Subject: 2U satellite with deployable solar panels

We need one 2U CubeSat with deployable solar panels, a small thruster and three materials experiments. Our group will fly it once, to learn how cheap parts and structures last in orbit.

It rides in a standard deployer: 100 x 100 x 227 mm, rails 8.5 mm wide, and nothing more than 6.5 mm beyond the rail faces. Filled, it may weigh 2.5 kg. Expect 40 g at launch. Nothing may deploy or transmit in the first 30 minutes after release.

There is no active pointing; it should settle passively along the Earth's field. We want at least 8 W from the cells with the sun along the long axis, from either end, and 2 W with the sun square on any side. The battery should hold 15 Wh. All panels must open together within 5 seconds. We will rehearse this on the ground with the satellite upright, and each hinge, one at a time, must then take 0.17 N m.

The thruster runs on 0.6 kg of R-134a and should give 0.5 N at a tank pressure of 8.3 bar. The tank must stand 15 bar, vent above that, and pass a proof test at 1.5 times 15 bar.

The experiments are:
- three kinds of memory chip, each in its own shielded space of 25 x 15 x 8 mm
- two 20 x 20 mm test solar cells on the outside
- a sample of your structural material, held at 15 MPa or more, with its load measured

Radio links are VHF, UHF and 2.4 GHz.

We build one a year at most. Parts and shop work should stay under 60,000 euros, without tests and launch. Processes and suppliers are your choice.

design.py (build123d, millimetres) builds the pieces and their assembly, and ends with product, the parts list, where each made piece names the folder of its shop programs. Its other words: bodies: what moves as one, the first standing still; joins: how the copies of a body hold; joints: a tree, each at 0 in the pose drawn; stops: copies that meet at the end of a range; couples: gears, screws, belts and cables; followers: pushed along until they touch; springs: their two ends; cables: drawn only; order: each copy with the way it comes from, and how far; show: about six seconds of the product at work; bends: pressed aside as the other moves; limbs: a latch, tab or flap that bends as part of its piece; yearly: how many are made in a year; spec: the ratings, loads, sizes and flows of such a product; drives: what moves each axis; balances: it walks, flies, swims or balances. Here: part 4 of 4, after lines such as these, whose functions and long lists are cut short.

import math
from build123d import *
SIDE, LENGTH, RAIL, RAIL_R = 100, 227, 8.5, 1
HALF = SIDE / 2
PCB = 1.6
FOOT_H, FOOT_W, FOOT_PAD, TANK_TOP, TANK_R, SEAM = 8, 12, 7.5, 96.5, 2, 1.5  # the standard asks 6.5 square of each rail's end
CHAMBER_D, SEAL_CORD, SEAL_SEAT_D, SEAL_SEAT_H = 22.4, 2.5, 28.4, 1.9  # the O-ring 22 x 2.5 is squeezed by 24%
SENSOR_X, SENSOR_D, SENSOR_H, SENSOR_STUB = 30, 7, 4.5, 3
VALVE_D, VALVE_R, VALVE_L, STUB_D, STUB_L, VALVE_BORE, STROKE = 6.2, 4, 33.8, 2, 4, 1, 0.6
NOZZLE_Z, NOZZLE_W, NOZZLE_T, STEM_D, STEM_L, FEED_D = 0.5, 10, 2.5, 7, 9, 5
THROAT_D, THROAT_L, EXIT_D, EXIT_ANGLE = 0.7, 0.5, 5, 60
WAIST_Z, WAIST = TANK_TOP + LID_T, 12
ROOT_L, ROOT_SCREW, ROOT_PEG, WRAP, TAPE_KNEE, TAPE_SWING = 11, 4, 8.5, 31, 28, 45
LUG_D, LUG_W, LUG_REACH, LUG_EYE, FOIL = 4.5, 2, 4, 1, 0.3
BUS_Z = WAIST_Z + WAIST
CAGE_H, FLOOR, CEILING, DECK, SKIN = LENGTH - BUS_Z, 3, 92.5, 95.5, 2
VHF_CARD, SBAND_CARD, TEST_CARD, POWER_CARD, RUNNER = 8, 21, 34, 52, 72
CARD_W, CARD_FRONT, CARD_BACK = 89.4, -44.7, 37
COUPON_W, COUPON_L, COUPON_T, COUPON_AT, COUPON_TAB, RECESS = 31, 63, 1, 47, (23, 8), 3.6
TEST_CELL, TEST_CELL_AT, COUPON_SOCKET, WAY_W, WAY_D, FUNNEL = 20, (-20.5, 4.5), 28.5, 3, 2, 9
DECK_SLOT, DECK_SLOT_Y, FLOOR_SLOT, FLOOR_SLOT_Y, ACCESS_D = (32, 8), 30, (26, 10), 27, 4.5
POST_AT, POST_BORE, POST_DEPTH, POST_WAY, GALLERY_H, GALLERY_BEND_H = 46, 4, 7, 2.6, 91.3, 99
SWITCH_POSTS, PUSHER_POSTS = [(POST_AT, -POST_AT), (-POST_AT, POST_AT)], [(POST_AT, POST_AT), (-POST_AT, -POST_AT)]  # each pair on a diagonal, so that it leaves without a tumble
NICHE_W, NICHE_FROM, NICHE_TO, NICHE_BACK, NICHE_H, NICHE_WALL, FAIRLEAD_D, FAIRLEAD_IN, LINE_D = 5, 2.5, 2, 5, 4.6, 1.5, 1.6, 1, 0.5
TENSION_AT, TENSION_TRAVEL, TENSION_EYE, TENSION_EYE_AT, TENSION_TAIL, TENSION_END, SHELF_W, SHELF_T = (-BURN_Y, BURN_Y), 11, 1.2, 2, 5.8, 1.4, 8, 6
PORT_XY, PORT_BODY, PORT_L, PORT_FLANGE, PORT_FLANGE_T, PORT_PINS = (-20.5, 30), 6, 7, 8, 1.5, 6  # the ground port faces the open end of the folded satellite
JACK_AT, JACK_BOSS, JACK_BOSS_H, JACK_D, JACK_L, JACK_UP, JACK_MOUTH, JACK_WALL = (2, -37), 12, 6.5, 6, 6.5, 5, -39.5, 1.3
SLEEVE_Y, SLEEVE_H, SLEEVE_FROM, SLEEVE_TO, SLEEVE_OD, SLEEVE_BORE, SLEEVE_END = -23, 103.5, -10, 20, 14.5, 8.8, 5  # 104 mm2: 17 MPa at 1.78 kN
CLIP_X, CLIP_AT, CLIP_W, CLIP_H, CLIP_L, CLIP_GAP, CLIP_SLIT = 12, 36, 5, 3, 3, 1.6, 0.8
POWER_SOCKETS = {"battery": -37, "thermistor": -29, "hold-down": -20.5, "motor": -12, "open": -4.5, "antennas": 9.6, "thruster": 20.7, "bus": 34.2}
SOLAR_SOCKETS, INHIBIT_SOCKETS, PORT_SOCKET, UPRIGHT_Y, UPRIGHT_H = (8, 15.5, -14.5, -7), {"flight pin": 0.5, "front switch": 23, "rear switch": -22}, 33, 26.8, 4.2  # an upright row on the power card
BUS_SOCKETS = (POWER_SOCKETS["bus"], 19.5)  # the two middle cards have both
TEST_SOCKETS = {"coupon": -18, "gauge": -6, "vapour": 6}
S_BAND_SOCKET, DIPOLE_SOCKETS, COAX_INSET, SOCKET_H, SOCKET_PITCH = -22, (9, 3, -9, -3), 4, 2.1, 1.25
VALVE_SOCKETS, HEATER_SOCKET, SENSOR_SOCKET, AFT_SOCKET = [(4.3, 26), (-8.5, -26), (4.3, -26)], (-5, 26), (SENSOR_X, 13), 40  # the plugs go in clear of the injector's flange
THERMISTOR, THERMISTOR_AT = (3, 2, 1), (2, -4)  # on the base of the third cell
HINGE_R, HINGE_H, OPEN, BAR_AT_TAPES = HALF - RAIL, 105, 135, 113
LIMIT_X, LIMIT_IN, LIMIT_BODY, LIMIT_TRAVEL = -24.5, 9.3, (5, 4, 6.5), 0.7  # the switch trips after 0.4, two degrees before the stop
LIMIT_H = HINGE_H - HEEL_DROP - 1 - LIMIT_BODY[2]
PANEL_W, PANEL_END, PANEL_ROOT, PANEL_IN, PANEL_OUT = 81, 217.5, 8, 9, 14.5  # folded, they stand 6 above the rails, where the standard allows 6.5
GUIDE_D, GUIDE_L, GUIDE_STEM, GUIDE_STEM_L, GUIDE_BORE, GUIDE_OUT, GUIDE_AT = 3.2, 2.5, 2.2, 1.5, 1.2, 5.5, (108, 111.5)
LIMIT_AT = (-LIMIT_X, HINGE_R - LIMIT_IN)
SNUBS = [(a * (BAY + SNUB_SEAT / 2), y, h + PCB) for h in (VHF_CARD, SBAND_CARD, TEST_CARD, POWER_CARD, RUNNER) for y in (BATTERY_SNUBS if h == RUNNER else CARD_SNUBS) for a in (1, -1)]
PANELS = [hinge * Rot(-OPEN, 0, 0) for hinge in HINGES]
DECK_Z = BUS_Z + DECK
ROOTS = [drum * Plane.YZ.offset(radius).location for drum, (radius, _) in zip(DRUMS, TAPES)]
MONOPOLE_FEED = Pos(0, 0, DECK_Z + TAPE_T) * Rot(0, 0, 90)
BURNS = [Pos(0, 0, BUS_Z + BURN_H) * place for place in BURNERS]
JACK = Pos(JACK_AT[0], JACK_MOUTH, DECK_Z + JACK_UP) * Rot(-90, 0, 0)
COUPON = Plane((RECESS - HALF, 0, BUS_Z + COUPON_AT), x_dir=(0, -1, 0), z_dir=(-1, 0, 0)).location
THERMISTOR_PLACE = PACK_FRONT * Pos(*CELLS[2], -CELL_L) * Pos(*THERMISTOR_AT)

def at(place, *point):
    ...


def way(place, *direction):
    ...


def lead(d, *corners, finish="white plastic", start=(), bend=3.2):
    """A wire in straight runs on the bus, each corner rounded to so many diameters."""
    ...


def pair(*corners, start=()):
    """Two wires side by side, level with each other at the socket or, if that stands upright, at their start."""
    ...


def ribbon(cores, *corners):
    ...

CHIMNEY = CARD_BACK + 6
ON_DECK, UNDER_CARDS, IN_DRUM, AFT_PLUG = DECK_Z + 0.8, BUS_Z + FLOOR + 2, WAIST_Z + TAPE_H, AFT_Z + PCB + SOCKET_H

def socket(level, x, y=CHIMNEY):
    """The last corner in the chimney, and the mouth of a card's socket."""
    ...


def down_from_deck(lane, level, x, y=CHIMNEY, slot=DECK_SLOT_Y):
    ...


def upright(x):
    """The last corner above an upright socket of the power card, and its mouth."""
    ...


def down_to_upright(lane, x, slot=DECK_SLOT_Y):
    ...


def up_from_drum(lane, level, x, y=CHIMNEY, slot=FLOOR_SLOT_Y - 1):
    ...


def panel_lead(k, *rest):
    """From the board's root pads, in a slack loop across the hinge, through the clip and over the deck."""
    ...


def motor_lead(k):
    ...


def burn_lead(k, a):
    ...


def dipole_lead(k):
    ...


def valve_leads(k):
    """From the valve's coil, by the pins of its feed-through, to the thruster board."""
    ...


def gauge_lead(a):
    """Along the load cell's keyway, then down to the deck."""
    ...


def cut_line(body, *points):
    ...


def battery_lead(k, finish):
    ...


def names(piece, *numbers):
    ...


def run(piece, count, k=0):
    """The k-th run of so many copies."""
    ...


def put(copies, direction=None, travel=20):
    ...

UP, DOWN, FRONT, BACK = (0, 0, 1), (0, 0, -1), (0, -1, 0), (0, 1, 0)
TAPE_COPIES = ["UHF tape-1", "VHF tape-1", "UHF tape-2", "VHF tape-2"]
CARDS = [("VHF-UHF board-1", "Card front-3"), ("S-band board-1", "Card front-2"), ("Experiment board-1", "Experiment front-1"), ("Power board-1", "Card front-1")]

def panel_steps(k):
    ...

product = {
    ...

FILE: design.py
    # Battery rail: eight NiMH cells, 9.6 V, 3 A fuse. The flight pin jack and the two deployment switches each turn on a transistor of their own, all in series;
    # a fourth, which a counter turns on 38 minutes later, feeds every card and drive.
    # Solar rail: eight strings of four cells, 9.2 V 0.43 A each, through blocking diodes to the step-up charger on the power board: 11.5 V at most.
    # The processor runs it by the battery's current and thermistor, and a comparator stops it at 45 C.
    # Ground port: one six-core cable to the power board. It charges (0.2 A, fused) and reads the battery ahead of the inhibits,
    # and brings a bench supply and a serial line for check-out; while that supply is on, the burn wires can't be armed.
    # Logic rail: 3.3 V 0.9 A from the power board's step-down converter; three bus ribbons carry it, I2C and the battery rail from card to card.
    # Valve rail: 12 V 0.8 A from the thruster board's step-up converter, behind an arming transistor; the thruster ribbon feeds it from the battery rail.
    # Gearmotor (0.25 A at most): current-limited bridge on the power board. Open switch: processor input.
    # Valves (42 mA each) and heater (0.67 A): a transistor and a socket each on the thruster board.
    # Burn wires (1.2 A for seconds, one at a time): a 3.3 V converter of their own and a ballast, then two transistors and a socket for each, on the power board.
    # The processor pulses those transistors at 100 Hz and 40% duty, since in vacuum the steady current would melt the wire too.
    # The thruster ribbon is taped into the tank's groove. The leads under the thruster board have slack to lower it, and are drawn taut
    # Liquid sensor: thruster board. Vapour sensor, strain gauge and test cells: experiment board. Each sensor has a two-wire bus of its own to that board's controller.
    # The experiment board's three inputs have unlike plugs: JST GH five-way for the vapour sensor, GH four-way for the gauge, and SH four-way for the test cells.
    # The gauge is switched on to 3.3 V (9 mA) only to be read. The memories under test have a switched rail of their own, limited to 0.1 A, and no wire to the satellite's bus.
    # Antennas: coaxial leads from the radios, each core on a solder lug and each screen on the screen ring or the ground plane.
    "cables": [
        *panel_lead(0, (CLIP_X, -33, ON_DECK), (SLEEVE_TO + 2, -30, ON_DECK), (SLEEVE_TO + 2, -17, ON_DECK), (CLIP_X, -12, ON_DECK), (10, 14, ON_DECK), *down_to_upright(10, SOLAR_SOCKETS[0])),
        *panel_lead(1, (17, CLIP_X, ON_DECK), (12, 20, ON_DECK), *down_to_upright(12, SOLAR_SOCKETS[1])),
        *panel_lead(2, *down_to_upright(-CLIP_X, SOLAR_SOCKETS[2], slot=DECK_SLOT_Y + 1)),
        *panel_lead(3, (-20, -CLIP_X, ON_DECK), (-8, 14, ON_DECK), *down_to_upright(-8, SOLAR_SOCKETS[3])),
        motor_lead(0), motor_lead(1),
        *pair(*[(x, LIMIT_AT[1], BUS_Z + LIMIT_H + 0.8) for x in (LIMIT_AT[0] - LIMIT_BODY[0] / 2, 12)], *down_from_deck(12, POWER_CARD, POWER_SOCKETS["open"], slot=LIMIT_AT[1])[1:]),
        lead(2.4, (*PORT_XY, DECK_Z - PORT_L), (*PORT_XY, DECK_Z - 17), *upright(PORT_SOCKET), finish="black plastic"),
        *pair(at(JACK, -JACK_D / 2, 0, JACK_L - 1.5), at(JACK, -JACK_BOSS + 3, 0, JACK_L - 1.5), (SLEEVE_FROM - 3, JACK_MOUTH + JACK_L, ON_DECK), (SLEEVE_FROM - 3, -14, ON_DECK), (-6, 14, ON_DECK),
              *down_to_upright(-6, INHIBIT_SOCKETS["flight pin"])),
        *pair((*SWITCH_POSTS[0], LENGTH - POST_DEPTH), (*SWITCH_POSTS[0], BUS_Z + GALLERY_BEND_H), (POST_AT, 1 - HINGE_R, BUS_Z + GALLERY_H), (POST_AT, DECK_SLOT_Y, BUS_Z + GALLERY_H),
              (INHIBIT_SOCKETS["front switch"], DECK_SLOT_Y, DECK_Z - 10), *upright(INHIBIT_SOCKETS["front switch"])),
        *pair((*SWITCH_POSTS[1], LENGTH - POST_DEPTH), (*SWITCH_POSTS[1], BUS_Z + CEILING - 3), (-30, POST_AT, BUS_Z + CEILING - 3), *upright(INHIBIT_SOCKETS["rear switch"])),
        *pair(at(THERMISTOR_PLACE, 0, 0, -THERMISTOR[2]), at(THERMISTOR_PLACE, 0, 0, -12), (POWER_SOCKETS["thermistor"], CHIMNEY, DECK_Z - 30), *socket(POWER_CARD, POWER_SOCKETS["thermistor"])),
        # The gauge, the test cells and the pressure sensors have four wires each, drawn as two
        gauge_lead(1), gauge_lead(-1),
        *pair(at(COUPON, 0, COUPON_SOCKET - 0.5, RECESS - WAY_D + 1), (1 - HALF, 0, ON_DECK), (-26, 0, ON_DECK), (-10, 16, ON_DECK),
              *down_from_deck(-10, TEST_CARD, TEST_SOCKETS["coupon"], CHIMNEY + 2)),
        *pair((0, 0, WAIST_Z + SENSOR_H), (0, 0, IN_DRUM + 2.5), (6, FLOOR_SLOT_Y - 1, IN_DRUM + 2.5), *up_from_drum(6, TEST_CARD, TEST_SOCKETS["vapour"], CHIMNEY + 2)),
        *pair((SENSOR_X, SENSOR_D / 2, AFT_PLUG), (*SENSOR_SOCKET, AFT_PLUG)),
        lead(0.8, at(MONOPOLE_FEED, LUG_REACH, 0, FOIL + 0.4), (0, 10, DECK_Z + FOIL + 0.4), *down_from_deck(0, SBAND_CARD, S_BAND_SOCKET, CHIMNEY + 3.5)[:-1],
             (S_BAND_SOCKET, CARD_BACK - COAX_INSET, BUS_Z + SBAND_CARD + PCB + 1.5), finish="brown plastic"),
        *[dipole_lead(k) for k in range(4)],
        battery_lead(0, "black plastic"), battery_lead(1, "red plastic"), *[burn_lead(k, a) for k in range(2) for a in (1, -1)],
        *[wire for k, (upper, lower) in enumerate(((POWER_CARD, TEST_CARD), (TEST_CARD, SBAND_CARD), (SBAND_CARD, VHF_CARD)))
          for wire in ribbon(8, *socket(upper, BUS_SOCKETS[k % 2])[::-1], *socket(lower, BUS_SOCKETS[k % 2]))],
        *ribbon(6, (0, AFT_SOCKET, AFT_PLUG), (0, HALF - 1, AFT_PLUG), (0, HALF - 1, WAIST_Z + 0.65), (0, FLOOR_SLOT_Y - 1, WAIST_Z + 0.65),
                *up_from_drum(0, POWER_CARD, POWER_SOCKETS["thruster"], CHIMNEY + 3.5)),
        *[wire for k in range(3) for wire in valve_leads(k)],
        *pair((-2.5, 4.4, AFT_PLUG - 0.4), (HEATER_SOCKET[0], 20, AFT_PLUG), (*HEATER_SOCKET, AFT_PLUG)),
        # What is left of the melted lines: a stub on the antennas' bridge, and each hold-down line in its panel's eyelets; their loose ends are left out
        cut_line("bus", at(BURNS[0], -FAIRLEAD_IN, 0, 5), at(BURNS[0], -FAIRLEAD_IN, 0, 0.5)),
        *[cut_line(f"panel {k + 1}", *(at(PANELS[k], a * PANEL_W / 2, -GUIDE_OUT, -down) for a in (-1, 1))) for k, down in zip((3, 2), GUIDE_AT)],
    ],
    "order": [
        put("Tank-1"),
        put(run("Corner membrane", 4) + run("Side membrane", 4), UP),
        {"group": "lid", "steps": [put("Tank lid-1"), put(run("Stud insert", 4), UP), put("Pressure sensor-1", UP), put("Relief valve-1", DOWN), put("Lid seal-1", DOWN)]},
        put("@lid", UP), put(run("Lid screw", 12) + run("Rim screw", 12), UP),
        put("Fill valve-1", DOWN, 30), put(["Fill cap-1", "Cap gasket-1"], DOWN), put("Pressure sensor-2", DOWN),
        {"group": "hot end", "steps": [put("Nozzle-1"), put("Heat matrix-1", UP), put("Heater-1", UP), put("Nozzle seat-1", UP)]},
        {"group": "thruster", "steps": [put("Injector-1"), put("Mixer dowel-1", DOWN, 30), put("Swirl mixer-1", DOWN, 30), put("@hot end", DOWN, 30), put(run("Feed-through", 3), UP),
                                        *[put([f"Solenoid valve-{n}", f"Valve plunger-{n}"], UP) for n in (1, 2, 3)], put("Injector seal-1", UP, 72)]},
        put("@thruster", DOWN, 77), put(run("Injector screw", 4), DOWN), put(run("Board pad", 4), DOWN), put("Thruster board-1", DOWN),
        {"group": "antennas", "steps": [put("Antenna holder-1"), *[step for k in range(4) for step in (
            *[put(copy, way(ROOTS[k], 0, 0, 1), 12) for copy in (f"Tape insert-{k + 1}", TAPE_COPIES[k], f"Tape clamp-{k + 1}", f"Tape screw-{k + 1}")],
            *[put(f"{piece}-{k + 1}", way(ROOTS[k], 0, 0, -1), 8) for piece in ("Solder lug", "Feed nut")])], put("Screen ring-1", UP)]},
        put("@antennas", UP),
        *[{"group": f"burner {k + 1}", "steps": [put(f"Burn wire-{k + 1}"), put(run("Ferrule", 2, k), way(BURNS[k], -1, 0, 0), 4)]} for k in range(2)],
        {"group": "sprung rod", "steps": [put("Tension rod-1"), put("Rod clip-1", (1, 0, 0), 6), put("Spring washer-1", DOWN, 60), put("Tension spring-1", DOWN, 60)]},
        {"group": "cage", "steps": [
            put("Card cage-1"), put("Line guide-17", DOWN, 6), put("Stabilising magnet-1", DOWN, 30), put(run("Deck insert", 3), UP), put("Thrust disc-1", (1, 0, 0), 60), put("Sleeve insert-1", (1, 0, 0), 45),
            *[{"put": [copy], "path": [[0, 0, 3], [0, -90, 0]]} for copy in run("Damping rod", 2)],
            *[{"put": [f"@burner {k + 1}"], "path": [[0, 0, 1.5], way(BURNS[k], -3 - 2 * k, 0, 0), [0, 0, 10], [0, 20, 0]]} for k in range(2)],
            {"put": ["@sprung rod"], "path": [[0, 0, SHELF_T + TENSION_TAIL + 1], [12, 0, 0], [0, 20, 0]]}, {"put": ["Rod buffer-1"], "path": [[12, 0, 0], [0, 20, 0]]},
            *[{"put": run("Card cord", len(SNUBS))[i::2], "path": [[a * 6, 0, 0], [0, -90, 0]]} for i, a in enumerate((-1, 1))]]},
        put("@cage", UP),
        {"put": run("Bus screw", 4), "path": [[0, 0, 14], [0, -90, 0]]},
        {"group": "gauged cell", "steps": [put("Load cell-1"), put("Strain gauge-1", (-1, 0, 0), 15)]},
        put("@gauged cell", (1, 0, 0), 60),
        put(run("Deployment switch", 2) + run("Separation plunger", 2), UP), put("Flight pin jack-1", FRONT), put("Ground port-1", UP),
        put(["Open switch-1", "Open switch plunger-1"], UP), put("Ground plane-1", UP), put("Monopole-1", UP), put("Solder lug-5", UP), put("Monopole screw-1", UP),
        {"group": "drive", "steps": [put("Motor bracket-1"), put(["Gearmotor-1", "Gearmotor shaft-1"], BACK), put(run("Motor screw", 2), FRONT), put("Pinion-1", FRONT)]},
        put("@drive", UP, 25), put(run("Bracket screw", 2), UP, 25),
        *[step for k in (1, 2, 3, 0) for step in panel_steps(k)],
        {"group": "pack", "steps": [put(run("Battery cell", 8)), put(names("Cell link", 1, 3, 5, 7), FRONT), put(names("Cell link", 2, 4, 6) + run("Cell terminal", 2) + ["Battery thermistor-1"], BACK)]},
        {"group": "battery", "steps": [put("Battery card-1"), put("@pack", BACK, 90)]},
        *[{"group": f"card {k + 1}", "steps": [put(board), put(front, FRONT), *([put("Experiment housing-1", UP), put(run("Housing screw", 4), DOWN)] if k == 2 else [])]}
          for k, (board, front) in enumerate(CARDS)],
        *[put(f"@card {n}", FRONT, 90) for n in (1, 2, 3, 4)], put("@battery", FRONT, 90), put(run("Battery screw", 2), BACK, 25),
        {"group": "coupon", "steps": [put("Test cell board-1"), put(run("Test cell", 2), (-1, 0, 0))]},
        put("@coupon", (-1, 0, 0)),
        {"group": "door", "steps": [put("Cover-1"), put(run("Shield plate", 2) + ["Cover plug-1"], FRONT)]},
        put("@door", FRONT), put(run("Cover screw", 4), FRONT), put("Plug hatch-1", BACK), put(run("Hatch screw", 4), BACK),
    ],
    "show": [
        {"move": {"hinge 2": -BAR_AT_TAPES, **{f"antenna {n}": TAPE_SWING for n in (1, 2, 3, 4)}}, "seconds": 2.2},
        {"move": {"hinge 2": 0}, "seconds": 2.3},
        {"move": {f"antenna {n}": 0 for n in (1, 2, 3, 4)}, "seconds": 0.6},
        {"move": {"valve 1": STROKE, "valve 2": STROKE, "valve 3": STROKE}, "seconds": 0.5},
        {"move": {"valve 1": 0, "valve 2": 0, "valve 3": 0}, "seconds": 0.5},
    ],
    "spec": {
        "grams": 1400,  # dry: 2 kg less 0.6 kg of R-134a
        "volts": 9.6,
        # 1.2 g/s gives 0.6 N. In pulses of 20 ms the gas leaves the matrix at 250 C, for about 65 s of specific impulse; 8 W keeps that up with the valves open 2% of the time.
        # A long burn cools the matrix and falls to the 50 s of cold gas.
        "hot": {"Heater-1": 270},
        "loads": [{"in": "Tank-1", "bar": 15},  # the relief valve's setting, R-134a at 55 C; it works at 8.3
                  *[{"joint": f"hinge {n}", "newton_metres": 0.17} for n in (1, 2, 3, 4)]],
        "flows": [{"of": "R-134a vapour", "bar": 8.3, "in": (0, 0, TANK_TOP - CHAMBER_D / 2), "out": (0, 0, NOZZLE_Z + 1), "bore": THROAT_D,
                   "open": {f"valve {n}": STROKE for n in (1, 2, 3)}, "shut": {f"valve {n}": 0 for n in (1, 2, 3)}}],
    },
}
